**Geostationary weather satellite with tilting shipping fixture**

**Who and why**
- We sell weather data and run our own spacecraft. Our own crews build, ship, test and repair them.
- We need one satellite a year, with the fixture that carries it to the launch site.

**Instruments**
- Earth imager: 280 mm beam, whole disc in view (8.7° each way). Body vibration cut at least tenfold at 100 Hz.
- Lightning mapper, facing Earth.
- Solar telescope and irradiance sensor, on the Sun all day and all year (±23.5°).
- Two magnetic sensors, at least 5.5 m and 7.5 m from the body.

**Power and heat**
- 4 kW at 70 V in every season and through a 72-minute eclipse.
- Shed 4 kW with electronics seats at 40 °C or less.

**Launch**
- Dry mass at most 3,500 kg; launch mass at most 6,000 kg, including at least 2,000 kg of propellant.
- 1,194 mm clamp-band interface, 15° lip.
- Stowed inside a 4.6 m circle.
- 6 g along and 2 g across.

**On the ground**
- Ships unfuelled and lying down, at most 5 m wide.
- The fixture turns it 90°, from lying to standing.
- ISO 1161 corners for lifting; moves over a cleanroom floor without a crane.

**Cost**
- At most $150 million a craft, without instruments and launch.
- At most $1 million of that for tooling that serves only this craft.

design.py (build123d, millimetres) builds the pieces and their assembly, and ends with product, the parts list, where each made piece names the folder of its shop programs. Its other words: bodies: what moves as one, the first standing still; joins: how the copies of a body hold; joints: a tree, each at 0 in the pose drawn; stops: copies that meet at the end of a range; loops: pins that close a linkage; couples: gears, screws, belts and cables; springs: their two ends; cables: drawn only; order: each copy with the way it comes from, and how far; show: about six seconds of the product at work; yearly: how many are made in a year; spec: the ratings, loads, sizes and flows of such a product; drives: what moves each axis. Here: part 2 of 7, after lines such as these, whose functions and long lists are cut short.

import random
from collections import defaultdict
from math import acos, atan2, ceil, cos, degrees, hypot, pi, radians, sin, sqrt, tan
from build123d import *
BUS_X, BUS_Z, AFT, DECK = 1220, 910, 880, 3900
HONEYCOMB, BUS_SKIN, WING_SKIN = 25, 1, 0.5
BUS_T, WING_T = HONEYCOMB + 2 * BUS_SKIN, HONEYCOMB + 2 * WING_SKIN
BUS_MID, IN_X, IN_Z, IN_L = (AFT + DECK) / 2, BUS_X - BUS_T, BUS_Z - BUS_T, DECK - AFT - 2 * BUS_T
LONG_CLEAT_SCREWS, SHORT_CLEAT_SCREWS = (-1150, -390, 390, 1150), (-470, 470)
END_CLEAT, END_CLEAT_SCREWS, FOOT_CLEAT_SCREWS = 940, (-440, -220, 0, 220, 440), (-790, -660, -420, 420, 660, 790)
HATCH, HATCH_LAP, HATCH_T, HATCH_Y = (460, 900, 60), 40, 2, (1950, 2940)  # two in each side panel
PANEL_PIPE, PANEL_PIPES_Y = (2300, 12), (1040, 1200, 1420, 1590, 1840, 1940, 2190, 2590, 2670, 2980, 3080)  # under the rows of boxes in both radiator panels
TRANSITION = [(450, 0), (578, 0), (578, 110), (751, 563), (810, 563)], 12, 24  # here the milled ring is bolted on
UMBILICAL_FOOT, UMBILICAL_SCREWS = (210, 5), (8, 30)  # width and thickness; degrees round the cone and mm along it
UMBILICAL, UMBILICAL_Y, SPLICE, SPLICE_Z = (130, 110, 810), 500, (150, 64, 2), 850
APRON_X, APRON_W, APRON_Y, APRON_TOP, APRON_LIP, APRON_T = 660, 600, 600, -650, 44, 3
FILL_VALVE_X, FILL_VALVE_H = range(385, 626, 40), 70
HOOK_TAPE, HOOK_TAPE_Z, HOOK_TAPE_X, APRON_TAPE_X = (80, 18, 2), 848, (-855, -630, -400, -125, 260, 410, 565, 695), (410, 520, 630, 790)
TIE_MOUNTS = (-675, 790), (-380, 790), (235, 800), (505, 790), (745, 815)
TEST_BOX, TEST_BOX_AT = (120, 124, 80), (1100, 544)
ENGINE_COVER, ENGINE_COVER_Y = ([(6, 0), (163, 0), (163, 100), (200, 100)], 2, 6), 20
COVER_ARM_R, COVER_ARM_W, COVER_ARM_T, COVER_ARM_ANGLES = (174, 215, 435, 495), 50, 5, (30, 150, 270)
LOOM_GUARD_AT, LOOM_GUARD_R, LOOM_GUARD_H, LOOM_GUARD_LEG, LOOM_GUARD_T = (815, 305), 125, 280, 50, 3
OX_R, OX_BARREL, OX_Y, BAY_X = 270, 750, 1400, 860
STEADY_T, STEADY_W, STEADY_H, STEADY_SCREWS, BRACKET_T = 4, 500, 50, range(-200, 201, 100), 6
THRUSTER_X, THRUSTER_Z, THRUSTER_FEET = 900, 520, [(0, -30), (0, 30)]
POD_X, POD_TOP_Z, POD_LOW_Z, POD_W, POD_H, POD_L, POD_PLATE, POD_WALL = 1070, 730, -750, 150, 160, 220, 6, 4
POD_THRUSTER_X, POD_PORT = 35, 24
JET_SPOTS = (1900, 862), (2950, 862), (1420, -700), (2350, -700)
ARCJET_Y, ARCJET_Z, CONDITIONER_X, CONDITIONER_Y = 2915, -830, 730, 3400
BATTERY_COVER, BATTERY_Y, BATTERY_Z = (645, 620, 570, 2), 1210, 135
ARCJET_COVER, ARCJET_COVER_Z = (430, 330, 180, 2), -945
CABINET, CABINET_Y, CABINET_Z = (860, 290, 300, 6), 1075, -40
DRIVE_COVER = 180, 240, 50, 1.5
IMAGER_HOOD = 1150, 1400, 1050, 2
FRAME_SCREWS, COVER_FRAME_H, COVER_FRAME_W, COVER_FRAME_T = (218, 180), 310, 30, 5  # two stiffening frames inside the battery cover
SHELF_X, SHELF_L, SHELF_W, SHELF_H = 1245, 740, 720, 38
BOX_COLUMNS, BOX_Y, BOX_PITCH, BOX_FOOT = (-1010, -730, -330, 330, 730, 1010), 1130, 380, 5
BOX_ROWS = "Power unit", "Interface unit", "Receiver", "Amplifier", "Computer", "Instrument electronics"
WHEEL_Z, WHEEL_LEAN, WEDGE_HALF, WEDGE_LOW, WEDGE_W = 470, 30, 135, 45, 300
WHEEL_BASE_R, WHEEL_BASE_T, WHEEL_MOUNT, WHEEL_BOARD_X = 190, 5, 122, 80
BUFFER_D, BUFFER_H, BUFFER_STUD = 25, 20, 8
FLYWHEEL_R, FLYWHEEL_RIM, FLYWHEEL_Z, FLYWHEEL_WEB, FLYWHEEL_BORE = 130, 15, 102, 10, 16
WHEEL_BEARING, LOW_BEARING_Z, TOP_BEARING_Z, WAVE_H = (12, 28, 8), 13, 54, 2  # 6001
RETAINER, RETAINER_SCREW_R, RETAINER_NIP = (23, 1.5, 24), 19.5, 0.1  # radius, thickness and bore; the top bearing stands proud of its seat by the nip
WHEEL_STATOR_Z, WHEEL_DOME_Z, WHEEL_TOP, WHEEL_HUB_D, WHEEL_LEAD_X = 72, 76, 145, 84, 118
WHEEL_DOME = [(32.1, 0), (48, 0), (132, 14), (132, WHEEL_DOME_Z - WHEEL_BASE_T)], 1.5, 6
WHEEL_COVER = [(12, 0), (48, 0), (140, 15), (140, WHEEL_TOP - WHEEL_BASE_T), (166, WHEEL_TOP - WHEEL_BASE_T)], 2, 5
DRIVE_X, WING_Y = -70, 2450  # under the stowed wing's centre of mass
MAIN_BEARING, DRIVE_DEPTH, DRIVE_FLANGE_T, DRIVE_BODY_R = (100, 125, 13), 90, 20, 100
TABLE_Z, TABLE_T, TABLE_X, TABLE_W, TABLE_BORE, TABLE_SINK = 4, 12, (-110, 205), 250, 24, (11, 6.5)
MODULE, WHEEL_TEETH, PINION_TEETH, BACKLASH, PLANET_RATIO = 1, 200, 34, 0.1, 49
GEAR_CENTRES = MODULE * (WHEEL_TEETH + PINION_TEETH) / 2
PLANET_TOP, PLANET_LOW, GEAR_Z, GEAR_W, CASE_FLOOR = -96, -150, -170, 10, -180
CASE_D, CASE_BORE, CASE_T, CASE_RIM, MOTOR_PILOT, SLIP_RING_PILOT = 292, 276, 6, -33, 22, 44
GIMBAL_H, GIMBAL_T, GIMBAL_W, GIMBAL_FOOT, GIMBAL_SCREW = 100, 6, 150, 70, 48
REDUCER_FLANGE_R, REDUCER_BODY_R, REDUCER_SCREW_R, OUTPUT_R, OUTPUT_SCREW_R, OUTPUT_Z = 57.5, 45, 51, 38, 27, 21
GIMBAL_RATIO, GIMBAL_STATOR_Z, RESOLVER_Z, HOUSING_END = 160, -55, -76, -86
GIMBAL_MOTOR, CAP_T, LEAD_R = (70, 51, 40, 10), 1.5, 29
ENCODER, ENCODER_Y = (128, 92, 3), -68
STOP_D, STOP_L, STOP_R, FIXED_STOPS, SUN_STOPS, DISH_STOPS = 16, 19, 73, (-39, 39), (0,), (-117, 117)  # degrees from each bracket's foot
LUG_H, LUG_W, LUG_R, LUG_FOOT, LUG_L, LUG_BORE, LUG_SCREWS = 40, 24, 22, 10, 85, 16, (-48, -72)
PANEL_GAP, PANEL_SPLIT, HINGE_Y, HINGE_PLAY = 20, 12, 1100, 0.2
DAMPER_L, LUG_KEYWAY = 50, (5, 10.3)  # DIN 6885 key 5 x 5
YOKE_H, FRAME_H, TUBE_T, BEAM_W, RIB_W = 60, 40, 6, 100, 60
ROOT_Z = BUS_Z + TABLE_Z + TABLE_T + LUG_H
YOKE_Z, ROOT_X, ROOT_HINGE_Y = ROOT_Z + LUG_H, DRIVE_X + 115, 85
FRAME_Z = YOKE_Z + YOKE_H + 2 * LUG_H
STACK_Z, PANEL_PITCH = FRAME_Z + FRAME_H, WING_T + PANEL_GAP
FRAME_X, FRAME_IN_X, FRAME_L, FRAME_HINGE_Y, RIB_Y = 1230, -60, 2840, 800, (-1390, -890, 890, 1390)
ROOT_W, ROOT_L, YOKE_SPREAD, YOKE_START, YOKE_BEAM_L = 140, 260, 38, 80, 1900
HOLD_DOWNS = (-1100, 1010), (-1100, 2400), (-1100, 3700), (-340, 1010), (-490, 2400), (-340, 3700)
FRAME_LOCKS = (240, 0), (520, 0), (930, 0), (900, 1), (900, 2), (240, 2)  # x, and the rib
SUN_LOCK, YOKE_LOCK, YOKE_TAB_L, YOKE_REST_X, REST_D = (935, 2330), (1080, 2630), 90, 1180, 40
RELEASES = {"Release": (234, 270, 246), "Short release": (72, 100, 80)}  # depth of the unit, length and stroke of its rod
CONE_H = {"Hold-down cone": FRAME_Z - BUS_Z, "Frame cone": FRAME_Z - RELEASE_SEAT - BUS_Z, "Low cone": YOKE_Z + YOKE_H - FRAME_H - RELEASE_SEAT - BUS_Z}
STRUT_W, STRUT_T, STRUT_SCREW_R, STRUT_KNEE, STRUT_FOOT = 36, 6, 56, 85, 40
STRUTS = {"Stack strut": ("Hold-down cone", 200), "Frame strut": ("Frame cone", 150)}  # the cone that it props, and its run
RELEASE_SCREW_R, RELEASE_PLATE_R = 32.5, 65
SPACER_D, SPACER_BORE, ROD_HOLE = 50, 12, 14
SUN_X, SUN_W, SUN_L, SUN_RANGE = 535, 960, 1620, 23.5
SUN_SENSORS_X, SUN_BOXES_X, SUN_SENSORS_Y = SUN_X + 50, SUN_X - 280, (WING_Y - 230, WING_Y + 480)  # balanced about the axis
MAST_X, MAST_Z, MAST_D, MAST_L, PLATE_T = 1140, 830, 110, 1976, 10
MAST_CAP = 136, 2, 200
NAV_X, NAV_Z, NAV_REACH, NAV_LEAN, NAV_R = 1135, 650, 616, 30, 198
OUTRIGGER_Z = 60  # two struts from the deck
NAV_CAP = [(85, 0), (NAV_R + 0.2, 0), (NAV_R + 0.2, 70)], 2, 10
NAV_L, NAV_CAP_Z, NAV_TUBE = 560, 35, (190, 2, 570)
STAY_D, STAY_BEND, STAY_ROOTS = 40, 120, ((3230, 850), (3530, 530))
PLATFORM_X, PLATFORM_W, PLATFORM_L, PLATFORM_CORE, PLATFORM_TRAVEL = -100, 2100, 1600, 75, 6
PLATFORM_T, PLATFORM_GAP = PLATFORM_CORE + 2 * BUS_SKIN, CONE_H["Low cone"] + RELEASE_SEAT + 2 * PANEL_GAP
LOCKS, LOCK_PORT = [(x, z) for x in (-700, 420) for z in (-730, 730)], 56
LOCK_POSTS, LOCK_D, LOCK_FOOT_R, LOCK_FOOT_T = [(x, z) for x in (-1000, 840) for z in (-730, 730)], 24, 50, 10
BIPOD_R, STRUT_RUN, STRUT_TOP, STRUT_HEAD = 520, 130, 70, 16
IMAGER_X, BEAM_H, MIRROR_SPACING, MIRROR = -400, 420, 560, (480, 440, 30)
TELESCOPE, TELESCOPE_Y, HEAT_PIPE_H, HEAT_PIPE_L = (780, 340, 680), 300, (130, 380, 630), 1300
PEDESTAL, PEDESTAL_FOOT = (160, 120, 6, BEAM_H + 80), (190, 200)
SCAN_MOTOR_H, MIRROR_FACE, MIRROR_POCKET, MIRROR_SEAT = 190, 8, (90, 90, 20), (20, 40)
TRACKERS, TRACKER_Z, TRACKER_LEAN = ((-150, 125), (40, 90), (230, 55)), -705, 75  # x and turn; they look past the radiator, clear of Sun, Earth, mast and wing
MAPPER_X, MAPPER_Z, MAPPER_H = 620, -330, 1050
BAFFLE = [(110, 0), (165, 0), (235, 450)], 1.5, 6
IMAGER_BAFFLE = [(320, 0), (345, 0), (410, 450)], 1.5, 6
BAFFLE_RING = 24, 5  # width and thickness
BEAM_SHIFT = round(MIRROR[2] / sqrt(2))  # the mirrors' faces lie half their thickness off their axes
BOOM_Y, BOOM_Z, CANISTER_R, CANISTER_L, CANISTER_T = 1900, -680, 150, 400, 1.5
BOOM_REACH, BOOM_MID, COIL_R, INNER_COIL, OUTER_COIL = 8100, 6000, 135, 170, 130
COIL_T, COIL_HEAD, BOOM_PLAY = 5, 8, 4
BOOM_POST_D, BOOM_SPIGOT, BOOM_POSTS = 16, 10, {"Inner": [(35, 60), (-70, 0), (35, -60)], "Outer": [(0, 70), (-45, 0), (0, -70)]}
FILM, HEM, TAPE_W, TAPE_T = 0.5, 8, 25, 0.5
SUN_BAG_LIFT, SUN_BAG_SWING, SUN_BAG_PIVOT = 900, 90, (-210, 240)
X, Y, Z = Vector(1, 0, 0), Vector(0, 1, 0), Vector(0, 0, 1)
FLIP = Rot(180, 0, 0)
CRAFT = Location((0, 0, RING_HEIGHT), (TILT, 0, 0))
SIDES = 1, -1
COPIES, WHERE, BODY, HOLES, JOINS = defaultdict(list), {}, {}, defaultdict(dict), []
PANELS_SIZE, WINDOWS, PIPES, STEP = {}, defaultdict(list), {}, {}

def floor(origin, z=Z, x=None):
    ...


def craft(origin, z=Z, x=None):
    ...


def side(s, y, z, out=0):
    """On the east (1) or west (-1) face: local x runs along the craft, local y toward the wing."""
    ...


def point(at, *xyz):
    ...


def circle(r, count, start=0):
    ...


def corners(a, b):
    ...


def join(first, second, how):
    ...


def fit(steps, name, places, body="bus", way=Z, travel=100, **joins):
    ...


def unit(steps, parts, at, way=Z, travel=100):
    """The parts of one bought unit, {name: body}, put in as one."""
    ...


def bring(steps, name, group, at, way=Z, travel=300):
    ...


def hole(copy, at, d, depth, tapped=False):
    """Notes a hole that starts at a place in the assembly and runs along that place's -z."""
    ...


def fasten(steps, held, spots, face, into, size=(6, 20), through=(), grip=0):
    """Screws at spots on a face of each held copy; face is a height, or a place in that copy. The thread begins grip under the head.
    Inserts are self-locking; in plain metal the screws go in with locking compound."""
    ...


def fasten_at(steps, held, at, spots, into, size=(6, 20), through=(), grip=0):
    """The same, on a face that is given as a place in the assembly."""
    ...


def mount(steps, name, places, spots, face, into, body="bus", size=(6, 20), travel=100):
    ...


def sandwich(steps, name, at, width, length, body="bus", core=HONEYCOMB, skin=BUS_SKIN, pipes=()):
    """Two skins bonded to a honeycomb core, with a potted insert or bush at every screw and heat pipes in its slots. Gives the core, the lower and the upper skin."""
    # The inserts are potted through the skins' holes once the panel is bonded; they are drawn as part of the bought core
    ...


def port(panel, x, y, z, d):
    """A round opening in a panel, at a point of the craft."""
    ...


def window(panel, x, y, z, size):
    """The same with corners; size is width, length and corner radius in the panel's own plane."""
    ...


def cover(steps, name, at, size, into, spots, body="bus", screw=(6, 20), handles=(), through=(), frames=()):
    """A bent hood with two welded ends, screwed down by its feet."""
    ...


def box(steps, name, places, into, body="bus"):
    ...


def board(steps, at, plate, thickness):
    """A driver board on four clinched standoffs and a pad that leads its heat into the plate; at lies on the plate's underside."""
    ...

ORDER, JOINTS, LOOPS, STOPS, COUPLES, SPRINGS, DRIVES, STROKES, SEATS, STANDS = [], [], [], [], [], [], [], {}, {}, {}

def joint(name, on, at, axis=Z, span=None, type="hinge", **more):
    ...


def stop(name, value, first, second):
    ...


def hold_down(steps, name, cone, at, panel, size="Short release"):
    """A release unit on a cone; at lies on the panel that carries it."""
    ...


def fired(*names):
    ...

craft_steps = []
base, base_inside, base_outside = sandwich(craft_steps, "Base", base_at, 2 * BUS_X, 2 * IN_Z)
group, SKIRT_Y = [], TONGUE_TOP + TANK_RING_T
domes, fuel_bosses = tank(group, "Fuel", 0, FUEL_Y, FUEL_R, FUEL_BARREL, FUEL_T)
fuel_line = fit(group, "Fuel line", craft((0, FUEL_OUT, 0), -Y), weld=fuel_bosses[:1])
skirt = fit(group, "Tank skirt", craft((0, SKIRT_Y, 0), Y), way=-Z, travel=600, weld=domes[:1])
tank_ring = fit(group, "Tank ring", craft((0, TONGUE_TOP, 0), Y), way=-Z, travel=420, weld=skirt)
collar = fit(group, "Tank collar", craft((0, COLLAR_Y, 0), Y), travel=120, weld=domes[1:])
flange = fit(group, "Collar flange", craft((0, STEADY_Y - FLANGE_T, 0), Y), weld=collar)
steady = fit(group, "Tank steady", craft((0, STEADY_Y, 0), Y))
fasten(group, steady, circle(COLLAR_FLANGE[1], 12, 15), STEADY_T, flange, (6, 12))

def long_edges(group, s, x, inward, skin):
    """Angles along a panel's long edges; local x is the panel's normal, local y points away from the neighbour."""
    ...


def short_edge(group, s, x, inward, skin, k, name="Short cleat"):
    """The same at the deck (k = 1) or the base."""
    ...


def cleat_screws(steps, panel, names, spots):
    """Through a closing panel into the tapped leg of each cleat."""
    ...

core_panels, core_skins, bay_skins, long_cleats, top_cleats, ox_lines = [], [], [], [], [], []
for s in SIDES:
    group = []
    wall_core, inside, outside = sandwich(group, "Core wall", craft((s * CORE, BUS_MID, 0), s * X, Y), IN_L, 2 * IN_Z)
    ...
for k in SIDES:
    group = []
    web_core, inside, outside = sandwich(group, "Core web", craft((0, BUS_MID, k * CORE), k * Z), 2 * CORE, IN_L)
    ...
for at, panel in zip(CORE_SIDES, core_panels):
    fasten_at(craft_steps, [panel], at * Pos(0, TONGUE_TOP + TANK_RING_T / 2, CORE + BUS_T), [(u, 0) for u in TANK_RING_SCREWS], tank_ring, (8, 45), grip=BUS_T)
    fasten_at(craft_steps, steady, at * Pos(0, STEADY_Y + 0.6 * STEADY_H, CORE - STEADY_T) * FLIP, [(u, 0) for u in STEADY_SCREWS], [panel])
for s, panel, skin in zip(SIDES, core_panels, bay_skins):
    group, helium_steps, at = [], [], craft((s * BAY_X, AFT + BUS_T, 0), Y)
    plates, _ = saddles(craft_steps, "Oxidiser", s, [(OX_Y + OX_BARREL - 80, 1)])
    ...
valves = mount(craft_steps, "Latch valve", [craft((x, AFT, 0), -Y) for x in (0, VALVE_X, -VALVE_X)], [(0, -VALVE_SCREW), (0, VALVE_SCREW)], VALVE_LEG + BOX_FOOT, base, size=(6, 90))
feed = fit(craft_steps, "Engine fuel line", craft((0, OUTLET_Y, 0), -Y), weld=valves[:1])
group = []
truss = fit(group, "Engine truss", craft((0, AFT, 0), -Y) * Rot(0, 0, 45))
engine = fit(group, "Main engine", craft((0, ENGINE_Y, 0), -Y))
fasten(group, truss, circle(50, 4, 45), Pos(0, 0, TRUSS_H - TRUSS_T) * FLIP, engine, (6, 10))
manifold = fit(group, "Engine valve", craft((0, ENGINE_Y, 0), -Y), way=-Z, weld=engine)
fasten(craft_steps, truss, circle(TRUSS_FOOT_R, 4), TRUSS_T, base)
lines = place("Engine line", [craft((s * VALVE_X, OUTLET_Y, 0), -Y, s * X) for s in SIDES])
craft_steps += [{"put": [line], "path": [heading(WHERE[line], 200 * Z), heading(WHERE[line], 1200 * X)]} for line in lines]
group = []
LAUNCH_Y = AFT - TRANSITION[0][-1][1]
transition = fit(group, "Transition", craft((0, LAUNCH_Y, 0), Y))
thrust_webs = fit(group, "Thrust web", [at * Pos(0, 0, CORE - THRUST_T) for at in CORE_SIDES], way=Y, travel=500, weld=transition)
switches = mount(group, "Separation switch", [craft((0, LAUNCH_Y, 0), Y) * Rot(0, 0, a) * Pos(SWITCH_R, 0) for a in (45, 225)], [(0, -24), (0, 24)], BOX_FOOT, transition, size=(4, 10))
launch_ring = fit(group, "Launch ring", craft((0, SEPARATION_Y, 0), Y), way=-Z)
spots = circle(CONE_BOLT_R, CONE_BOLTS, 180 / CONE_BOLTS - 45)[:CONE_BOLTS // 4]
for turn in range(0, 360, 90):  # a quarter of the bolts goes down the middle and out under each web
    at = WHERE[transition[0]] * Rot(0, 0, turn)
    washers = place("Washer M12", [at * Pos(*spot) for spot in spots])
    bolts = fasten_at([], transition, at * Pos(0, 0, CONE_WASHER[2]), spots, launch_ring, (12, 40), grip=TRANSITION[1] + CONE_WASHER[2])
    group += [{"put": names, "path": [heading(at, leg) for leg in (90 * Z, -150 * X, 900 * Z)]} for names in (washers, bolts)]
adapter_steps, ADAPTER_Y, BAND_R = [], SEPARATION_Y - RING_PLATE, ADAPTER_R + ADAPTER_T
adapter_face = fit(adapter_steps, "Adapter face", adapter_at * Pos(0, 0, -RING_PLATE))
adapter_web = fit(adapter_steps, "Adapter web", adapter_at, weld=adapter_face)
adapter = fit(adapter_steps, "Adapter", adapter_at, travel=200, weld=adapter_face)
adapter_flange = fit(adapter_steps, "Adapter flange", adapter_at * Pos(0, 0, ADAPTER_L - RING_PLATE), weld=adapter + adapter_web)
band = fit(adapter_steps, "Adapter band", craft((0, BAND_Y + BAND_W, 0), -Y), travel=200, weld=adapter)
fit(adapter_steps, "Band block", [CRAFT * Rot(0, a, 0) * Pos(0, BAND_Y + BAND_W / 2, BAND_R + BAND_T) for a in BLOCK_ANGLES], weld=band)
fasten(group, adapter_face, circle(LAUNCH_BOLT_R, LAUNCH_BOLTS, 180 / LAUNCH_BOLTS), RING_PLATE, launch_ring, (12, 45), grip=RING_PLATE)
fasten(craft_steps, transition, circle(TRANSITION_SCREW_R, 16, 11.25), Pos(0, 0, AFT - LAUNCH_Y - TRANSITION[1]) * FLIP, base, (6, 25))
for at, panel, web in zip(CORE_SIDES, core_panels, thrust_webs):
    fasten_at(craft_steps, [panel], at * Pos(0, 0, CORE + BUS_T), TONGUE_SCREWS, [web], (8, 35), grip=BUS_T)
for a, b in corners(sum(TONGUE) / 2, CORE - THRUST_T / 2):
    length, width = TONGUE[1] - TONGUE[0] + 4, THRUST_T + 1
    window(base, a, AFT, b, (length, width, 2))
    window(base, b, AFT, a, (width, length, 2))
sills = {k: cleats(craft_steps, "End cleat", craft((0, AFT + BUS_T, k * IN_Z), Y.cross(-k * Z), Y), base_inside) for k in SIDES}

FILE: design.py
# ---- Earth deck with six reaction wheels in a pyramid
def reaction_wheel(steps, name, at, wedge):
    """Both bearings sit in the hub. Each ring is pressed on its own face, and a wave spring behind the sliding lower one sets the preload."""
    group, spindle, rotor = [], [], []
    bearing, width = {"Wheel bearing outer": "bus", "Wheel bearing inner": name}, WHEEL_BEARING[2]
    hub = fit(spindle, "Wheel hub", at)
    outer, top_inner = unit(spindle, bearing, at * Pos(0, 0, TOP_BEARING_Z))
    join(outer, hub, "press")
    mount(spindle, "Bearing retainer", at * Pos(0, 0, TOP_BEARING_Z + width), circle(RETAINER_SCREW_R, 3, 60), RETAINER[1], hub, size=(3, 8))
    stator = fit(spindle, "Wheel stator", at * Pos(0, 0, WHEEL_STATOR_Z), glue=hub)
    shaft = fit(rotor, "Wheel shaft", at, name)
    magnets = fit(rotor, "Wheel magnets", at * Pos(0, 0, WHEEL_STATOR_Z), name, -Z, glue=shaft)
    bring(spindle, name + " rotor", rotor, at, travel=100)
    fit(spindle, "Wheel spacer", at * Pos(0, 0, LOW_BEARING_Z + width), name, -Z)
    fit(spindle, "Wave spring", at * Pos(0, 0, LOW_BEARING_Z + width), way=-Z)
    _, low_inner = unit(spindle, bearing, at * Pos(0, 0, LOW_BEARING_Z), -Z)
    join(top_inner + low_inner, shaft, "press")
    mount(spindle, "Wheel cap", at * Pos(0, 0, LOW_BEARING_Z) * FLIP, [(0, 0)], 3, shaft, name, (4, 12))
    plate = fit(group, "Wheel base", at)
    board(group, at * Pos(WHEEL_BOARD_X, 0) * Rot(0, 0, 90), plate, WHEEL_BASE_T)
    bring(group, name + " spindle", spindle, at, travel=30)
    fasten(group, plate, circle(30, 4, 45), FLIP, hub, (4, 12))
    dome = fit(group, "Wheel dome", at * Pos(0, 0, WHEEL_DOME_Z) * FLIP, way=-Z, travel=120)  # goes on once both leads are plugged in
    fasten(group, dome, circle(37.5, 3, 60), Pos(0, 0, -WHEEL_DOME[1]) * FLIP, hub, (3, 8))
    flywheel = fit(group, "Flywheel", at * Pos(0, 0, FLYWHEEL_Z), name)
    fasten(group, flywheel, circle(12, 4), FLYWHEEL_WEB, shaft, (3, 16), grip=FLYWHEEL_WEB)
    lid = fit(group, "Wheel cover", at * Pos(0, 0, WHEEL_TOP) * FLIP, way=-Z, travel=150)
    fasten(group, lid, circle(156, 4), Pos(0, 0, WHEEL_TOP - WHEEL_BASE_T - WHEEL_COVER[1]) * FLIP, plate, (4, 6))
    fit(group, "Vent plug", at * Pos(0, 0, WHEEL_TOP + WHEEL_COVER[1]), glue=lid)
    buffers = fit(steps, "Wheel buffer", [at * Pos(*spot, -BUFFER_H) for spot in corners(WHEEL_MOUNT, WHEEL_MOUNT)], travel=20)
    for buffer in buffers:
        hole(wedge[0], WHERE[buffer], 6, BUFFER_STUD, True)
        hole(buffer, WHERE[buffer] * Pos(0, 0, BUFFER_H), 6, 9, True)
    bring(steps, name, group, at, travel=40)
    fasten(steps, plate, corners(WHEEL_MOUNT, WHEEL_MOUNT), WHEEL_BASE_T, None, (6, 12))
    joint(name, "bus", at * Pos(0, 0, WHEEL_STATOR_Z))
    DRIVES.append({"joint": name, "by": stator + magnets, "rated": 0.12, "peak": 0.2, "speed": 36000})  # 0.06 N m an ampere, at 2 and 3.5 A; each open winding makes 25 V at full speed
    return at


group, wheels = [], []
deck, _, _ = sandwich(group, "Deck", craft((0, DECK - BUS_T, 0), Y), 2 * BUS_X, 2 * IN_Z)
WEDGE_MID = WEDGE_LOW + WEDGE_HALF * tan(radians(WHEEL_LEAN))
for s in SIDES:
    for k in (-1, 0, 1):
        at = craft((s * BAY_X, DECK - BUS_T, k * WHEEL_Z), -Y, Vector(-s * cos(radians(60 * k)), 0, -sin(radians(60 * k))))
        wedge = mount(group, "Wheel bracket", at, corners(WEDGE_HALF + 30, 110), BRACKET_T, deck)
        seat = at * Pos(0, 0, WEDGE_MID) * Rot(0, -WHEEL_LEAN, 0) * Pos(0, 0, BRACKET_T + BUFFER_H)
        wheels.append(reaction_wheel(group, f"wheel {len(wheels) + 1}", seat, wedge))
bring(craft_steps, "deck", group, CRAFT, Y, 500)
cleat_screws(craft_steps, deck, top_cleats, SHORT_CLEAT_SCREWS)

side_cores, side_skins = {}, {}
for s, name in zip(SIDES, ("East", "West")):
    group = []
    side_cores[s], inside, side_skins[s] = sandwich(group, name, craft((s * IN_X, BUS_MID, 0), s * X, Y), IN_L, 2 * IN_Z)
    long_cleats += long_edges(group, s, IN_X, -1, inside)
    high, low = (short_edge(group, s, IN_X, -1, inside, k) for k in SIDES)
    bring(craft_steps, name, group, CRAFT, s * X, 100)
    cleat_screws(craft_steps, deck, high, SHORT_CLEAT_SCREWS)
    cleat_screws(craft_steps, base, low, SHORT_CLEAT_SCREWS)
    for y in HATCH_Y:
        window(side_cores[s], s * BUS_X, y, 0, HATCH)
east, west = side_cores[1], side_cores[-1]
DRIVE_AT, TABLE_SCREWS = craft((DRIVE_X, WING_Y, BUS_Z)), circle(36, 4, 45)


def wing_drive(steps, panel):
    """Two motors, a spur stage and a planetary stage turn the wing's table on two bearings. Reducer and gear case both register on the housing."""
    at, group, bearing = DRIVE_AT, [], {"Main bearing outer": "bus", "Main bearing inner": "wing drive"}
    housing = fit(group, "Drive housing", at)
    rings = [unit(group, bearing, at * Pos(0, 0, -DRIVE_DEPTH), -Z)]
    fit(group, "Bearing spacer", at, "wing drive")  # lapped to the pair for 1 kN of preload; the table's screws clamp through it, not through the balls
    rings += [unit(group, bearing, at * Pos(0, 0, -MAIN_BEARING[2]))]
    shaft = fit(group, "Drive shaft", at, "wing drive", -Z, 120)
    for outer, inner in rings:
        join(outer, housing, "press")
        join(inner, shaft, "press")
    fit(group, "Preload ring", at, "wing drive")
    case, output, entry = unit(group, {"Planetary housing": "bus", "Planetary output": "wing drive", "Planetary input": "drive wheel"}, at, -Z)
    fasten(group, case, circle(88, 6), Pos(0, 0, PLANET_LOW) * FLIP, housing, (6, 70))
    wheel = fit(group, "Drive wheel", at * Pos(0, 0, GEAR_Z), "drive wheel", -Z, press=entry)
    bring(steps, "wing drive", group, at, -Z)
    fasten(steps, housing, circle(113, 6, 30), Pos(0, 0, -BUS_T - DRIVE_FLANGE_T) * FLIP, panel, (6, 40))
    table = fit(steps, "Wing table", at * Pos(0, 0, TABLE_Z), "wing drive")
    fasten(steps, table, TABLE_SCREWS, TABLE_T - TABLE_SINK[1], output, (6, 120), [shaft], TABLE_Z + TABLE_T - TABLE_SINK[1] - PLANET_TOP)
    group, underside = [], at * Pos(0, 0, CASE_FLOOR - CASE_T) * FLIP
    gear_case = fit(group, "Gear case", at)
    joint("wing drive", "bus", at * Pos(0, 0, -DRIVE_DEPTH / 2), after=WING_OUT)
    joint("drive wheel", "bus", at * Pos(0, 0, GEAR_Z))
    COUPLES.append({"follows": "drive wheel", "drive": "wing drive", "ratio": PLANET_RATIO, "between": entry + output, "unit": True})
    for k, s in enumerate(SIDES, 1):
        name, seat = f"drive motor {k}", underside * Pos(s * GEAR_CENTRES, 0)
        motor, spindle = unit(group, {"Drive motor": "bus", "Drive motor shaft": name}, seat)
        fasten(group, motor, [(0, -36), (0, 36)], 6, gear_case, (4, 12))
        pinion = fit(group, "Drive pinion", at * Pos(s * GEAR_CENTRES, 0, GEAR_Z - 1) * Rot(0, 0, 180 / PINION_TEETH), name, travel=160, press=spindle)
        joint(name, "bus", seat, -Z)
        COUPLES.append({"follows": name, "drive": "drive wheel", "ratio": -WHEEL_TEETH / PINION_TEETH, "between": pinion + wheel})
    bring(steps, "gear case", group, at, -Z, 170)
    for a in range(0, 360, 60):
        fasten(steps, gear_case, [(0, 0)], Rot(0, 0, a) * floor((CASE_D / 2, 0, CASE_RIM - 7), X), housing, (4, 16))
    DRIVES.append({"joint": "wing drive", "by": motor + spindle, "rated": 42, "peak": 75, "speed": 0.27})  # 288 to 1 at 30 %, on one motor; the other is the spare
    brushes, _ = unit(steps, {"Slip ring": "bus", "Slip ring rotor": "wing drive"}, underside, travel=200)  # a key in the shaft turns it
    fasten(steps, brushes, circle(52, 3, 90), 5, gear_case, (4, 10))
    return table


# The wing opens in stages: the rods of stack, frame and sun platform are fired first, and the yoke's once the frame has latched
STACK_STROKE, SHORT_STROKE = (stroke for _, _, stroke in RELEASES.values())
STACK_RODS, FRAME_RODS = [f"rod {k + 1}" for k in range(len(HOLD_DOWNS))], [f"frame rod {k + 1}" for k in range(len(FRAME_LOCKS))]
FREED = {"sun bag.slide": SUN_BAG_LIFT, "sun bag.turn": SUN_BAG_SWING} | dict.fromkeys(STACK_RODS, STACK_STROKE) | dict.fromkeys([*FRAME_RODS, "sun rod"], SHORT_STROKE)
FRAME_OUT = FREED | {"frame": 180, "yoke rod": SHORT_STROKE}
WING_OUT = FRAME_OUT | {"root": 90}
radiators = {}
for k, name in zip(SIDES, ("Wing side", "Radiator")):
    group = []
    radiators[k], _, _ = sandwich(group, name, craft((0, BUS_MID, k * IN_Z), k * Z), 2 * BUS_X, DECK - AFT, pipes=[k * (y - BUS_MID) for y in PANEL_PIPES_Y])
    if k > 0:
        port(radiators[k], DRIVE_X, WING_Y, BUS_Z, 2 * DRIVE_BODY_R + 1)
        table = wing_drive(group, radiators[k])
    for row, unit_name in enumerate(BOX_ROWS):
        places = [craft((x, BOX_Y + row * BOX_PITCH, k * IN_Z), -k * Z) for x in BOX_COLUMNS]
        box(group, unit_name, places, radiators[k])
    at, tray_steps = craft((0, BOX_Y + 2 * BOX_PITCH, k * IN_Z), -k * Z), []
    tray = fit(tray_steps, "Drive tray", at)
    for y in (-70, 0, 70):
        board(tray_steps, at * Pos(0, y), tray, WHEEL_BASE_T)
    bring(group, tray[0], tray_steps, at)
    cover(group, "Drive cover", at * Pos(0, 0, WHEEL_BASE_T), DRIVE_COVER, radiators[k], (-90, 90), through=[tray])
    if k < 0:
        conditioners = box(group, "Arcjet conditioner", [craft((s * CONDITIONER_X, CONDITIONER_Y, -IN_Z)) for s in SIDES], radiators[k])
    bring(craft_steps, name, group, CRAFT, k * Z, 400)
    cleat_screws(craft_steps, radiators[k], long_cleats[k < 0::2], LONG_CLEAT_SCREWS)
    cleat_screws(craft_steps, radiators[k], sills[k], END_CLEAT_SCREWS)
top = radiators[1]


# ---- Aft face: engine cover, umbilical, thrusters and their pods, particle sensors
def cone_radius(y, above=0):
    """At a height above the transition's outside."""
    r, z = TRANSITION[0][2]
    return r + (y - LAUNCH_Y - z) * tan(CONE_FLARE) + (TRANSITION[1] + above) / cos(CONE_FLARE)


CONE_FLARE = atan2(*(b - a for a, b in zip(*TRANSITION[0][2:4])))
CONE_NORMAL, group = Vector(0, -sin(CONE_FLARE), cos(CONE_FLARE)), []
at = craft((0, ENGINE_COVER_Y, 0), Y)  # it comes off with the adapter
cup = fit(group, "Engine cover", at)
arms = fit(group, "Cover arm", [at * Rot(0, 0, a) for a in COVER_ARM_ANGLES], way=Z)
for arm in arms:
    fasten_at(group, cup, WHERE[arm] * Pos(0, 0, ENGINE_COVER[0][-1][1] - ENGINE_COVER[1]) * FLIP, [(COVER_ARM_R[0] + 12, s * 12) for s in SIDES], [arm], (4, 8), grip=ENGINE_COVER[1])
bring(craft_steps, "engine cover", group, CRAFT, -Y)
fasten(craft_steps, arms, [(COVER_ARM_R[3] - 15, 0)], Pos(0, 0, ADAPTER_Y - ENGINE_COVER_Y - COVER_ARM_T) * FLIP, adapter_face, (6, 16), grip=COVER_ARM_T)
mount(craft_steps, "Thruster", [craft((s * THRUSTER_X, AFT, -s * THRUSTER_Z), -Y) for s in SIDES], THRUSTER_FEET, BOX_FOOT, base)  # outside the cone, with a free way for their plumes
umbilical = fit(craft_steps, "Umbilical block", craft((0, UMBILICAL_Y, 0)), travel=300)
for angle, y in corners(*UMBILICAL_SCREWS):
    face = craft((0, UMBILICAL_Y + y, cone_radius(UMBILICAL_Y + y, UMBILICAL_FOOT[1])), CONE_NORMAL)
    fasten_at(craft_steps, umbilical, CRAFT * Rot(0, angle, 0) * CRAFT.inverse() * face, [(0, 0)], transition, (6, 12), grip=UMBILICAL_FOOT[1] - 0.1)
mount(craft_steps, "Splice plate", craft((0, AFT, SPLICE_Z), -Y), corners(55, 16), SPLICE[2], base, size=(6, 16))
fit(craft_steps, "Hook tape", [craft((x, AFT, HOOK_TAPE_Z), -Y) for x in HOOK_TAPE_X], glue=base_outside)
fit(craft_steps, "Tie mount", [craft((x, AFT, z), -Y) for x, z in TIE_MOUNTS], glue=base_outside)
mount(craft_steps, "Test connector box", craft((TEST_BOX_AT[0], AFT, TEST_BOX_AT[1]), -Y), [(-TEST_BOX[0] / 2 - 10, 0), (TEST_BOX[0] / 2 + 10, 0)], BOX_FOOT, base)
fit(craft_steps, "Loom guard", craft((LOOM_GUARD_AT[0], AFT, LOOM_GUARD_AT[1]), -Y), glue=base_outside)  # taped on until launch

# The apron carries the fill valves of helium, fuel and both oxidiser tanks, and the three vents
at, group = craft((APRON_X, APRON_Y, -BUS_Z), Z, Y), []
apron = fit(group, "Valve apron", at)
fill_valves = fit(group, "Fill valve", [craft((x, APRON_Y + 0.6 * APRON_LIP, APRON_TOP)) for x in FILL_VALVE_X])
for valve in fill_valves:
    fasten_at(group, apron, WHERE[valve] * Pos(0, 0, -APRON_T) * FLIP, [(0, 0)], [valve], (6, 12), grip=APRON_T)
blanket = fit(group, "Apron blanket", craft((0, APRON_Y - APRON_T, 0), -Y), glue=apron)
fit(group, "Hook tape", [craft((x, APRON_Y - APRON_T - HEM - FILM, APRON_TOP - 75 - k * (HOOK_TAPE[0] + 1)), -Y, Z) for x in APRON_TAPE_X for k in (0, 1)], glue=blanket)
bring(craft_steps, "apron", group, CRAFT, -Y)
fasten(craft_steps, apron, [(AFT - APRON_Y + 25, v) for v in (-250, -50, 50, 250)], Pos(0, 0, -APRON_T) * FLIP, radiators[-1], (6, 16))

pods = []
for s in SIDES:
    for z in (POD_TOP_Z, POD_LOW_Z):
        at, group = craft((s * POD_X, AFT, z), -Y, s * X), []
        foot = fit(group, "Pod foot", at)
        tube = fit(group, "Pod tube", at * Pos(0, 0, POD_PLATE), weld=foot)
        head_at = at * Pos(0, 0, POD_PLATE + POD_L)
        head = fit(group, "Pod head", head_at, weld=tube)
        mount(group, "Thruster", [head_at * Pos(k * POD_THRUSTER_X, 0, POD_PLATE) for k in SIDES], THRUSTER_FEET, BOX_FOOT, head, size=(6, 12))
        for k in SIDES:
            hole(head[0], head_at * Pos(k * POD_THRUSTER_X, 0, POD_PLATE), POD_PORT, POD_PLATE)
            hole(tube[0], at * floor((-POD_W / 2, k * 30, POD_L / 2), -X), POD_PORT, POD_WALL)
        fit(group, "Thruster guard", head_at * Pos(0, 0, POD_PLATE), travel=180, glue=head)  # taped on until launch
        if (s, z) == (1, POD_TOP_Z):
            mount(group, "Line filter", [at * floor((POD_W / 2, y, 110), X, Y) for y in (-45, 20)], [(0, -75), (0, 75)], 4, tube, size=(4, 8))
        bring(craft_steps, foot[0], group, at)
        fasten(craft_steps, foot, corners(45, POD_H / 2 + 20), POD_PLATE, base)
        pods.append((s, z))

shelf_at = craft((SHELF_X, AFT, CABINET_Z), -Y, Z)
shelf = mount(craft_steps, "Sensor shelf", shelf_at, [(x, y) for x in (-SHELF_W / 2 - 28, SHELF_W / 2 + 28) for y in (140, 320)], BRACKET_T, base)
for x, y in corners(200, 190):
    mount(craft_steps, "Particle sensor", shelf_at * Pos(x, y, SHELF_H + BRACKET_T), corners(55, 107)[::2], BOX_FOOT, shelf, size=(6, 12))
cabinet_at = side(1, CABINET_Y, CABINET_Z) * Rot(0, 0, 90)
cabinet = cover(craft_steps, "Cabinet", cabinet_at, CABINET, east, (-100, 100))
mount(craft_steps, "Particle sensor", cabinet_at * Pos(0, 0, CABINET[2]), corners(55, 107)[::2], BOX_FOOT, cabinet, size=(6, 12))
fit(craft_steps, "Aft bag", craft((0, AFT, 0), -Y), travel=300, glue=base_outside)  # taped on until launch
fit(craft_steps, "Side bag", side(1, 0, 0), travel=520, glue=side_skins[1])  # taped on until launch

# ---- Side faces: batteries, jets, arcjets, blankets
box(craft_steps, "Battery", [side(-1, BATTERY_Y, BATTERY_Z + z) * Rot(0, 0, 90) for z in (-150, 150)], west)
width, length, height, _ = BATTERY_COVER
cover(craft_steps, "Battery cover", side(-1, BATTERY_Y, BATTERY_Z) * Rot(0, 0, 90), BATTERY_COVER, west, (-170, 170),
      handles=[(floor((0, -length / 2, 380), -Y), True), (floor((width / 2, 60 - length / 2, 200), X, Z), False)],
      frames=[(floor((0, -length / 2, COVER_FRAME_H), -Y), True), (floor((width / 2, 0, COVER_FRAME_H), X), False)])
JET_FEET = [(-42, 0), (42, 0)]
for s in SIDES:
    mount(craft_steps, "Jet", [side(s, y, z) for y, z in JET_SPOTS], JET_FEET, BOX_FOOT, side_cores[s])
    mount(craft_steps, "Jet", [craft((s * 870, y, -BUS_Z), -Z) for y in (1320, 2080, 2840, 3600)], JET_FEET, BOX_FOOT, radiators[-1])
    mount(craft_steps, "Arcjet", [side(s, ARCJET_Y + y, ARCJET_Z) for y in (-95, 95)], [(-55, 0), (55, 0)], BOX_FOOT, side_cores[s])
    cover(craft_steps, "Arcjet cover", side(s, ARCJET_Y, ARCJET_COVER_Z), ARCJET_COVER, side_cores[s], (85, 140),
          handles=[(Pos(-s * 120, -50, ARCJET_COVER[2]) * Rot(0, 0, 90), False)])
    fit(craft_steps, "Side blanket", side(s, (1 - s) * (JET_SPOTS[0][0] + JET_SPOTS[1][0]) / 2, 0), glue=side_skins[s])


# ---- Gimbal actuators
def brackets_at(at, turn):
    """The fixed bracket's foot lies GIMBAL_H along -y of the axis; the output bracket's may be turned over."""
    return at * Rot(180, 0, 180), at * Pos(0, 0, OUTPUT_Z) * Rot(0, 0, turn)


GIMBAL_FEET, BRACKETS = [(x, -GIMBAL_SCREW) for x in (-60, 60)], []
GIMBAL_FOOT_FACE = floor((0, GIMBAL_T - GIMBAL_H, 0), Y)


def gimbal_stops(steps, bracket, angles):
    """Hard stops in the gap between two brackets: the posts of one meet those of the other a few degrees past the range."""
    for angle in angles:
        spot = STOP_R * sin(radians(angle)), -STOP_R * cos(radians(angle))
        post = fit(steps, "Gimbal stop", WHERE[bracket[0]] * Pos(*spot) * FLIP, BODY[bracket[0]], travel=30)
        fasten(steps, bracket, [spot], GIMBAL_T, post, (6, 16), grip=GIMBAL_T)

def actuator(steps, name, on, at, span, speed, turn=0, tab=False, stops=(), **more):
    """Frameless motor, resolver, strain wave reducer and an absolute encoder on the output, between two brackets, which it gives."""
    rotor, group = name + " rotor", []
    fixed_at, output_at = brackets_at(at, turn)
    case, output, entry = unit(group, {"Reducer housing": on, "Reducer output": name, "Reducer input": rotor}, at)
    fixed = fit(group, "Motor bracket", fixed_at, on)
    BRACKETS.extend(fixed)
    gimbal_stops(group, fixed, stops and FIXED_STOPS)
    sleeve = fit(group, "Rotor sleeve", at, rotor, -Z)
    set_screw = fit(group, "Set screw M4x10", at * floor((16.5, 0, -37), X), rotor, travel=20)
    hole(sleeve[0], WHERE[set_screw[0]] * Pos(0, 0, 6), 4, 17, True)
    magnets = fit(group, "Gimbal magnets", at * Pos(0, 0, GIMBAL_STATOR_Z), rotor, -Z, glue=sleeve)
    housing = fit(group, "Motor housing", at, on, -Z)
    fasten(group, case, circle(REDUCER_SCREW_R, 6), 9, housing, (4, 25), [fixed])
    stator = fit(group, "Gimbal stator", at * Pos(0, 0, GIMBAL_STATOR_Z), on, -Z, glue=housing)
    outer, inner = unit(group, {"Resolver stator": on, "Resolver rotor": rotor}, at * Pos(0, 0, RESOLVER_Z), -Z)
    join(outer + inner, housing + sleeve, "glue")
    mount(group, "Motor cap", at * Pos(0, 0, HOUSING_END) * FLIP, circle(41, 3), CAP_T, housing, on, (4, 10))
    mount(group, "Encoder head", at * Pos(0, ENCODER_Y), [(-16, 0), (16, 0)], 3, fixed, on, (3, 8))
    arm_steps = []
    moving = fit(arm_steps, "Output bracket", output_at, name)
    fit(arm_steps, "Encoder ring", output_at * FLIP, name, glue=moving)
    gimbal_stops(arm_steps, moving, stops)
    bring(group, name + " output", arm_steps, at, travel=100)
    tabs = fit(group, "Lock tab", output_at * Pos(0, 0, GIMBAL_T), name) if tab else []
    fasten(group, tabs or moving, circle(OUTPUT_SCREW_R, 4, 45), GIMBAL_T, output, (6, 25 if tab else 16), [moving] * tab)
    bring(steps, name, group, at, Y, 250)
    joint(name, on, at * Pos(0, 0, 10), span=span, **more)
    joint(rotor, on, at * Pos(0, 0, GIMBAL_STATOR_Z))
    COUPLES.append({"follows": rotor, "drive": name, "ratio": -GIMBAL_RATIO, "between": entry + output, "unit": True})
    DRIVES.append({"joint": name, "by": stator + magnets, "rated": 67, "peak": 145, "speed": speed})  # the reducer's rating; 3.5 A at 70 %
    return fixed, moving


# ---- Magnetometer boom: two coiled lattice lengths, screwed fast at both ends, carry a sensor plate each out of the canister
# While they are stowed, the lanyard draws each plate onto the spigots of three posts
BOOM_AT, group = side(-1, BOOM_Y, BOOM_Z), []


def boom_posts(steps, length, level, plate):
    return fit(steps, length + " boom post", [BOOM_AT * Pos(*spot, level) for spot in BOOM_POSTS[length]], BODY[plate[0]], weld=plate)


canister_base = fit(group, "Canister base", BOOM_AT)
posts = boom_posts(group, "Inner", POD_PLATE, canister_base)
fit(group, "Canister", BOOM_AT * Pos(0, 0, POD_PLATE), travel=200, weld=canister_base)
mount(group, "Lanyard damper", BOOM_AT * Pos(0, 0, POD_PLATE), [(-45, 0), (45, 0)], 4, canister_base, size=(4, 10), travel=450)
level, carrier, plate = POD_PLATE, "bus", canister_base
for name, coil, height, out in (("boom", "Inner lattice", INNER_COIL, BOOM_MID), ("boom tip", "Outer lattice", OUTER_COIL, BOOM_REACH - BOOM_MID)):
    mast, head = unit(group, {coil: carrier, coil + " head": name}, BOOM_AT * Pos(0, 0, level), travel=500)
    for screw in fasten(group, mast, circle(COIL_R - 22, 3), 4, plate, (4, 10)):
        hole(head[0], WHERE[screw] * Pos(0, 0, height), 9, 2 * COIL_HEAD + 12)  # for the driver
    plate_steps, below = [], posts
    plate = fit(plate_steps, "Boom plate", BOOM_AT * Pos(0, 0, level + height), name)
    posts = boom_posts(plate_steps, "Outer", level + height + POD_PLATE, plate) if carrier == "bus" else []
    for post in below:
        hole(plate[0], WHERE[post] * Pos(0, 0, height + POD_PLATE), BOOM_SPIGOT + 0.4, POD_PLATE)
    bring(group, plate[0], plate_steps, BOOM_AT, travel=400)
    fasten(group, plate, circle(COIL_R - 40, 3, 60), POD_PLATE, head, (4, 12), grip=POD_PLATE)
    mount(group, "Magnetometer", BOOM_AT * Pos(55, 0, level + height + POD_PLATE), [(0, -50), (0, 50)], 4, plate, name, (4, 10), 400)
    joint(name, carrier, BOOM_AT * Pos(0, 0, level + height), span=[0, out], type="slide", comes_out=True)  # it leaves the canister, but stays on its mast and lanyard
    stop(name, 0, plate, below)
    SPRINGS.append({"copy": mast[0], "from": [carrier, point(BOOM_AT, 0, 0, level)], "to": [name, point(BOOM_AT, 0, 0, level + height)]})
    level, carrier = level + height + POD_PLATE, name
bring(craft_steps, "boom", group, BOOM_AT, travel=100)
fasten(craft_steps, canister_base, circle(CANISTER_R + 18, 4, 45), POD_PLATE, west)


# ---- Earth platform with imager, lightning mapper and attitude sensors
def on_platform(x, z):
    return craft((x, DECK + PLATFORM_GAP + PLATFORM_T, z), Y)


# Four launch locks hold it down; once they are fired, six struts lift it to the middle of their travel and alone carry it
PLATFORM_AT, group, heads, spacers = craft((PLATFORM_X, DECK + PLATFORM_GAP, 0), Y), [], [], []
PLATFORM_RODS = [f"platform rod {k + 1}" for k in range(len(LOCKS))]
platform, _, platform_face = sandwich(group, "Platform", PLATFORM_AT, PLATFORM_W, PLATFORM_L, "platform", PLATFORM_CORE)
for name, (x, z) in zip(PLATFORM_RODS, LOCKS):
    at = craft((x, DECK + PLATFORM_GAP, z), Y)
    case = hold_down(craft_steps, name, "Low cone", craft((x, DECK, z), Y), deck)
    spacers += fit(craft_steps, "Stack spacer", at * Pos(0, 0, -2 * PANEL_GAP), glue=case)
    port(platform, x, DECK + PLATFORM_GAP, z, LOCK_PORT)
    plate = mount(group, "Lock plate", at * FLIP, circle(RELEASE_PLATE_R - 12, 6), PANEL_GAP, platform, "platform", (6, 40))
    hole(plate[0], at, ROD_HOLE, PANEL_GAP)
    fit(group, "Separation nut", at, "platform", glue=plate)
for turn in (60, 180, 300):
    for s in SIDES:
        at = PLATFORM_AT * Rot(0, 0, turn) * Pos(BIPOD_R, s * (STRUT_TOP + STRUT_RUN), -PLATFORM_GAP) * Rot(0, 0, -s * 90)
        strut, head = unit(craft_steps, {"Isolator": "bus", "Isolator head": "platform"}, at)
        fasten(craft_steps, strut, [(-25, -28), (-25, 28)], POD_PLATE, deck)
        SPRINGS.append({"copy": strut[0], "from": ["bus", point(at)], "to": ["platform", point(at, STRUT_RUN, 0, PLATFORM_GAP - STRUT_HEAD)]})
        heads += head
posts = mount(craft_steps, "Lock post", [craft((x, DECK, z), Y) for x, z in LOCK_POSTS], circle(LOCK_FOOT_R - 12, 4, 45), LOCK_FOOT_T, deck, size=(6, 25))
for x, z in LOCK_POSTS:  # the posts and their washers only end its travel: afloat, it clears them by 3 mm along and 6 mm across
    port(platform, x, DECK + PLATFORM_GAP, z, LOCK_D + 2 * PLATFORM_TRAVEL)
bring(craft_steps, "platform", group, PLATFORM_AT, travel=120)
washers = mount(craft_steps, "Lock washer", [on_platform(x, z) * Pos(0, 0, PLATFORM_TRAVEL) for x, z in LOCK_POSTS], [(0, 0)], POD_PLATE, posts)
for head in heads:
    fasten_at(craft_steps, platform, WHERE[head] * Pos(STRUT_RUN, 0, PLATFORM_GAP + PLATFORM_T), [(0, -22), (0, 22)], [head], (6, 90), grip=PLATFORM_T)
joint("platform", "bus", PLATFORM_AT, span=[0, PLATFORM_TRAVEL], type="slide", after=fired(*PLATFORM_RODS))  # the axial one of the struts' six freedoms
stop("platform", 0, plate, spacers[-1:])
stop("platform", PLATFORM_TRAVEL, platform_face, washers)

IMAGER_AT = on_platform(IMAGER_X, 0)
EAST_WEST, NORTH_SOUTH = (MIRROR_SPACING / 2 + 80, -220), (80 - MIRROR_SPACING / 2, -220)
TELESCOPE_AT, PEDESTAL_Y = IMAGER_AT * Pos(NORTH_SOUTH[0] + BEAM_SHIFT, TELESCOPE_Y), EAST_WEST[1] + BEAM_H
spots = [spot for x in (180, 260, 340, 420) for spot in corners(x, TELESCOPE[1] / 2 + 20)]
telescope = mount(craft_steps, "Telescope", TELESCOPE_AT, spots, 8, platform, "platform", (6, 25))
at, group = IMAGER_AT * Pos(EAST_WEST[0], PEDESTAL_Y + PEDESTAL[1] / 2), []
foot = fit(group, "Pedestal foot", at, "platform")
pedestal = fit(group, "Scan pedestal", at * Pos(0, 0, PLATE_T), "platform", weld=foot)
bring(craft_steps, "pedestal", group, at)
fasten(craft_steps, foot, [spot for x in (25, 75) for spot in corners(x, PEDESTAL[1] / 2 + 22)], PLATE_T, platform, (6, 25))
MIRRORS = {"east-west mirror": (IMAGER_AT * floor((EAST_WEST[0], PEDESTAL_Y, BEAM_H), -Y), pedestal, (6, 12), 225), "north-south mirror": (IMAGER_AT * Pos(*NORTH_SOUTH), platform, (6, 20), 135)}
for name, (at, seat, size, turn) in MIRRORS.items():
    motor, spindle = unit(craft_steps, {"Scan motor": "platform", "Scan motor shaft": name}, at)
    fasten(craft_steps, motor, circle(72, 4, 45), POD_PLATE, seat, size)
    fit(craft_steps, "Scan mirror", at * Pos(0, 0, BEAM_H) * Rot(0, 0, turn) * floor((0, MIRROR[2] / 2, 0), -Y), name, Y, press=spindle)
    joint(name, "platform", at * Pos(0, 0, SCAN_MOTOR_H / 2), span=[-45, 45])
    DRIVES.append({"joint": name, "by": motor + spindle, "rated": 1.4, "peak": 4, "speed": 60})
# Heat pipes take the telescope's 450 W to the white wall of the hood that faces away from the wing
PIPE_REACH, PIPE_X = IMAGER_HOOD[0] / 2 - IMAGER_HOOD[3] - TELESCOPE_Y - TELESCOPE[1] / 2, -NORTH_SOUTH[0] - BEAM_SHIFT
pipes = mount(craft_steps, "Heat pipe", [TELESCOPE_AT * floor((0, TELESCOPE[1] / 2, h), Y) for h in HEAT_PIPE_H], corners(200, 27), 8, telescope, "platform", (4, 16))
hood = cover(craft_steps, "Imager hood", IMAGER_AT * Rot(0, 0, 90), IMAGER_HOOD, platform, (-600, -200, 200, 600), "platform")
for pipe in pipes:
    fasten_at(craft_steps, hood, WHERE[pipe] * Pos(PIPE_X, 0, PIPE_REACH + IMAGER_HOOD[3]), [(x, 0) for x in range(-600, 601, 300)], [pipe], (4, 8), grip=IMAGER_HOOD[3])
PORT_AT = IMAGER_AT * Pos(*EAST_WEST, IMAGER_HOOD[2]) * Pos(-BEAM_SHIFT, 0)
hole(hood[0], PORT_AT, 2 * IMAGER_BAFFLE[0][0][0], IMAGER_HOOD[3])
backing = fit(STEP[hood[0]][0], "Baffle ring", PORT_AT * Pos(0, 0, -IMAGER_HOOD[3] - BAFFLE_RING[1]), "platform", -Z, weld=hood)
baffle = fit(craft_steps, "Imager baffle", PORT_AT * Pos(0, 0, IMAGER_BAFFLE[1]), "platform")
fasten(craft_steps, baffle, circle(IMAGER_BAFFLE[0][0][0] + BAFFLE_RING[0] / 2, 12, 15), 0, backing, (4, 8), [hood], IMAGER_BAFFLE[1] + IMAGER_HOOD[3])
spots = [spot for y in (40, 120, 200) for spot in corners(210, y)]
mapper = mount(craft_steps, "Lightning mapper", on_platform(MAPPER_X, MAPPER_Z), spots, 8, platform, "platform", (6, 25))
mount(craft_steps, "Baffle", on_platform(MAPPER_X, MAPPER_Z) * Pos(0, 0, MAPPER_H + BAFFLE[1]), circle(138, 4), 0, mapper, "platform", (6, 12))
mount(craft_steps, "Star tracker", [on_platform(x, TRACKER_Z) * Rot(0, 0, a) for x, a in TRACKERS], [(0, -62), (0, 62)], BOX_FOOT, platform, "platform")
box(craft_steps, "Inertial unit", [on_platform(x, z) for x, z in ((460, 350), (760, 110))], platform, "platform")

# ---- Mast and braced disc antenna
MAST_AT, group = craft((MAST_X, DECK, MAST_Z), Y), []
foot = fit(group, "Mast foot", MAST_AT)
mast = fit(group, "Mast", MAST_AT * Pos(0, 0, PLATE_T), weld=foot)
aerial = fit(group, "Command antenna", MAST_AT * Pos(0, 0, PLATE_T + MAST_L), glue=mast)
cap_steps = []
cap = fit(cap_steps, "Mast cap", MAST_AT * Pos(0, 0, PLATE_T + MAST_L + 90))
fit(cap_steps, "Handle", WHERE[cap[0]] * floor((0, -MAST_CAP[0] / 2, MAST_CAP[2] / 2), -Y, Z), weld=cap)
fit(cap_steps, "Mast cap lid", WHERE[cap[0]] * Pos(0, 0, MAST_CAP[2]), glue=cap)
bring(group, "mast cap", cap_steps, MAST_AT, travel=220)
join(cap, aerial, "glue")  # taped on until launch
bring(craft_steps, "mast", group, MAST_AT)
fasten(craft_steps, foot, [(-110, -35), (-110, 35), (62, -40), (62, 45)], PLATE_T, deck)
NAV_AT, group = craft((NAV_X, DECK, NAV_Z), Y), []
NAV_HEAD = NAV_AT * Pos(NAV_REACH * tan(radians(NAV_LEAN)), 0, PLATE_T + NAV_REACH)
ground_plane, STAYS, stay_feet = fit(group, "Ground plane", NAV_HEAD), {}, []
outriggers = fit(group, "Outrigger", [NAV_AT * Pos(0, s * OUTRIGGER_Z, PLATE_T) * Rot(0, NAV_LEAN, 0) for s in SIDES], way=-Z, weld=ground_plane)
foot = fit(group, "Outrigger foot", NAV_AT, way=-Z, weld=outriggers)
for name, (y, z), rise in zip(("Upper stay", "Lower stay"), STAY_ROOTS, (75, -85)):
    at = side(1, y, z)
    end = (at.inverse() * NAV_HEAD * Pos(105, -rise, 0)).position
    STAYS[name] = [(0, 0, PLATE_T), (0, 0, 130), (end.X - 110, end.Y, end.Z), tuple(end)]
    stay_feet += fit(group, "Stay foot", at, way=-Z, weld=fit(group, name, at, way=-X, weld=ground_plane))
bring(craft_steps, "outrigger", group, CRAFT, (X + Y).normalized())
fasten(craft_steps, foot, [(-110, -80), (-110, 80), (45, -95), (45, 95)], PLATE_T, deck)
fasten(craft_steps, stay_feet, [(-38, 0), (38, 0)], PLATE_T, east)
aerial = mount(craft_steps, "Navigation antenna", NAV_HEAD * Pos(0, 0, PLATE_T), circle(120, 4), BOX_FOOT, ground_plane, size=(6, 14))
cap = fit(craft_steps, "Antenna cap", NAV_HEAD * Pos(0, 0, NAV_CAP_Z) * FLIP, way=-Z, travel=NAV_L, glue=ground_plane)  # taped on until launch
cap = fit(craft_steps, "Antenna cap tube", NAV_HEAD * Pos(0, 0, NAV_CAP_Z + NAV_CAP[1]), travel=NAV_L, glue=cap)
fit(craft_steps, "Antenna cap lid", WHERE[cap[0]] * Pos(0, 0, NAV_TUBE[2]), glue=cap)


# ---- Hinges. A hinge's own frame: z on the axis, the members lie toward -x, y points from the fixed to the moving one
def lugs(steps, name, frames, body, into, spots, face, size):
    names = fit(steps, name, frames, body, Y)
    fasten(steps, names, [(x, 0) for x in spots], face, into, size)
    return names


def big_lugs(steps, frames, body, into, moving=False, size=(6, 16)):
    frames = [h * Pos(0, 0, -HINGE_PLAY) * FLIP if moving else h for h in frames]
    return lugs(steps, "Hinge lug", frames, body, into, LUG_SCREWS, floor((0, LUG_FOOT - LUG_H, LUG_W / 2), Y), size)


def dampers(steps, name, on, frames, carriers, keyed, span, **more):
    """Each spring motor is screwed to one lug; its shaft is the hinge's pin, keyed to the other, and a set screw takes up the key's play."""
    for a, b in zip(carriers, keyed):
        case, shaft = unit(steps, {"Hinge motor": BODY[a], "Hinge motor shaft": BODY[b]}, WHERE[a] * Pos(0, 0, LUG_W), travel=55)
        fasten(steps, case, [(0, -15.5), (0, 15.5)], DAMPER_L, [a], (4, 60))
        set_screw = fit(steps, "Set screw M4x10", WHERE[b] * floor((20, 0, LUG_W / 2), X), BODY[b], travel=16)
        hole(b, WHERE[set_screw[0]] * Pos(0, 0, 2), 4, 14, True)
    joint(name, on, frames[0], -Z, span, holds_by=case + shaft, **more)


# ---- Solar wing: hold-downs, yoke, frame, sun platform and five panels
FRAME_SPOTS = [(x, WING_Y + RIB_Y[rib]) for x, rib in FRAME_LOCKS]
for name, spot in zip(STACK_RODS, HOLD_DOWNS):
    hold_down(craft_steps, name, "Hold-down cone", craft((*spot, BUS_Z)), top, "Release")
frame_seats = [hold_down(craft_steps, name, "Frame cone", craft((*spot, BUS_Z)), top) for name, spot in zip([*FRAME_RODS, "sun rod"], [*FRAME_SPOTS, SUN_LOCK])]
for name, rod, spot, s in (("Stack strut", STACK_RODS[0], HOLD_DOWNS[0], 1), *[("Stack strut", STACK_RODS[3], HOLD_DOWNS[3], s) for s in SIDES], *[("Frame strut", FRAME_RODS[k], FRAME_SPOTS[k], -1) for k in (0, 2)]):
    cone, run = STRUTS[name]
    strut = mount(craft_steps, name, craft((*spot, BUS_Z), Z, s * X), [(STRUT_KNEE + run + 0.6 * STRUT_FOOT, 0)], STRUT_T, top)
    fasten(craft_steps, strut, [(STRUT_SCREW_R, k * STRUT_W / 4) for k in SIDES], CONE_H[cone] + STRUT_T, STANDS[rod], (4, 12), grip=STRUT_T)
fit(craft_steps, "Lock spacer", craft((*SUN_LOCK, FRAME_Z)), glue=frame_seats[-1])
hold_down(craft_steps, "yoke rod", "Low cone", craft((*YOKE_LOCK, BUS_Z)), top)
yoke_rests = mount(craft_steps, "Yoke rest", [craft((YOKE_REST_X, WING_Y + y, BUS_Z)) for y in (-600, 600)], circle(REST_D / 2 + 8, 2, 90), BOX_FOOT, top)

root_frames = [craft((ROOT_X, WING_Y + k * ROOT_HINGE_Y, ROOT_Z), Y, -X) for k in (-1, 1)]
frame_frames = [craft((FRAME_X, WING_Y + k * FRAME_HINGE_Y, FRAME_Z - LUG_H), -Y, X) for k in SIDES]
fixed = big_lugs(craft_steps, root_frames, "wing drive", table, size=(6, 20))
group, YOKE_MID = [], YOKE_Z + YOKE_H / 2
ARM_START = ROOT_X - LUG_H + ROOT_W
YOKE_ARM_L = (FRAME_X - BEAM_W - ARM_START) / cos(radians(YOKE_SPREAD))
root = fit(group, "Yoke root", craft((ARM_START - ROOT_W / 2, WING_Y - ROOT_L / 2, YOKE_MID), Y), "root")
spread = [Vector(cos(radians(YOKE_SPREAD)), k * sin(radians(YOKE_SPREAD)), 0) for k in SIDES]
arms = fit(group, "Yoke arm", [craft((ARM_START, WING_Y + k * YOKE_START, YOKE_MID), way, k * Z.cross(way)) for k, way in zip(SIDES, spread)], "root", weld=root)
yoke_beam = fit(group, "Yoke beam", craft((FRAME_X - BEAM_W / 2, WING_Y - YOKE_BEAM_L / 2, YOKE_MID), Y), "root", X, weld=arms)
tab = fit(group, "Yoke tab", craft((FRAME_X - BEAM_W, YOKE_LOCK[1], YOKE_Z + YOKE_H - FRAME_H / 2), -X, Y), "root", weld=yoke_beam)
hole(tab[0], craft((*YOKE_LOCK, YOKE_Z + YOKE_H)), ROD_HOLE, FRAME_H)
fit(group, "Separation nut", craft((*YOKE_LOCK, YOKE_Z + YOKE_H)), "root", glue=tab)
moving = big_lugs(group, root_frames, "root", root, True)
yoke_lugs = big_lugs(group, frame_frames, "root", yoke_beam)
bring(craft_steps, "yoke", group, CRAFT)
dampers(craft_steps, "root", "wing drive", root_frames, [moving[0], fixed[1]], [fixed[0], moving[1]], [0, 90], after=FRAME_OUT)  # both motors outboard
stop("root", 0, yoke_beam, yoke_rests)
stop("root", 90, root, table)

group, FRAME_MID = [], FRAME_Z + FRAME_H / 2
RIB_L = FRAME_X - BEAM_W - FRAME_IN_X
hinge_beam = fit(group, "Hinge beam", craft((FRAME_X - BEAM_W / 2, WING_Y - FRAME_L / 2, FRAME_MID), Y), "frame")
ribs = fit(group, "Frame rib", [craft((FRAME_IN_X, WING_Y + y, FRAME_MID), X, Y) for y in RIB_Y], "frame", -Z, weld=hinge_beam)
panel_beam = fit(group, "Panel beam", craft((FRAME_IN_X - BEAM_W / 2, WING_Y - FRAME_L / 2, FRAME_MID), Y), "frame", -X, weld=ribs)
moving = big_lugs(group, frame_frames, "frame", hinge_beam, True)
for spot, (_, rib) in zip(FRAME_SPOTS, FRAME_LOCKS):
    hole(ribs[rib], craft((*spot, STACK_Z)), ROD_HOLE, FRAME_H)
    fit(group, "Separation nut", craft((*spot, STACK_Z)), "frame", glue=[ribs[rib]])

SUN_AT = craft((SUN_X, WING_Y + RIB_Y[1] + GIMBAL_SCREW, STACK_Z + GIMBAL_H), Y, -X)
TRAILER_AT = craft((SUN_X, WING_Y + RIB_Y[2] - GIMBAL_SCREW, STACK_Z + GIMBAL_H), -Y, X)
sun_steps, trailer_steps, output_steps = [], [], []
sun_plate, _, sun_face = sandwich(sun_steps, "Sun platform", craft((SUN_X, WING_Y, STACK_Z - WING_T)), SUN_W, SUN_L, "sun platform", skin=WING_SKIN)
port(sun_plate, *SUN_LOCK, STACK_Z, ROD_HOLE)
fit(sun_steps, "Separation nut", craft((*SUN_LOCK, STACK_Z)), "sun platform", glue=sun_face)
mount(sun_steps, "Ultraviolet telescope", craft((SUN_SENSORS_X, SUN_SENSORS_Y[0], STACK_Z)), corners(215, 290), BOX_FOOT, sun_plate, "sun platform")
mount(sun_steps, "Irradiance sensor", craft((SUN_SENSORS_X, SUN_SENSORS_Y[1], STACK_Z)), corners(205, 220), BOX_FOOT, sun_plate, "sun platform")
box(sun_steps, "Receiver", [craft((SUN_BOXES_X, y, STACK_Z)) for y in SUN_SENSORS_Y], sun_plate, "sun platform")
fixed, turning = actuator(sun_steps, "sun platform", "frame", SUN_AT, [-SUN_RANGE, SUN_RANGE], 0.5, after=WING_OUT)
fixed_at, output_at = brackets_at(TRAILER_AT, 0)
bracket = fit(trailer_steps, "Motor bracket", fixed_at, "frame")
gimbal_stops(trailer_steps, bracket, FIXED_STOPS)
housing = fit(trailer_steps, "Trailer housing", TRAILER_AT, "frame")
fasten(trailer_steps, bracket, circle(REDUCER_SCREW_R, 6), GIMBAL_T, housing, (4, 16))
outer, inner = unit(trailer_steps, {"Trailer bearing outer": "frame", "Trailer bearing inner": "sun platform"}, TRAILER_AT * Pos(0, 0, -3))
join(outer, housing, "press")
pin = fit(trailer_steps, "Trailer pin", TRAILER_AT, "sun platform", press=inner)
turning += fit(output_steps, "Output bracket", output_at, "sun platform")
gimbal_stops(output_steps, turning[1:], SUN_STOPS)
bring(trailer_steps, "trailer output", output_steps, output_at, travel=100)
fasten(trailer_steps, turning[1:], circle(OUTPUT_SCREW_R, 4, 45), GIMBAL_T, pin, (6, 14))
bring(sun_steps, "trailer", trailer_steps, CRAFT)
fasten(sun_steps, turning, GIMBAL_FEET, GIMBAL_FOOT_FACE, sun_plate)
bring(group, "sun instruments", sun_steps, CRAFT)
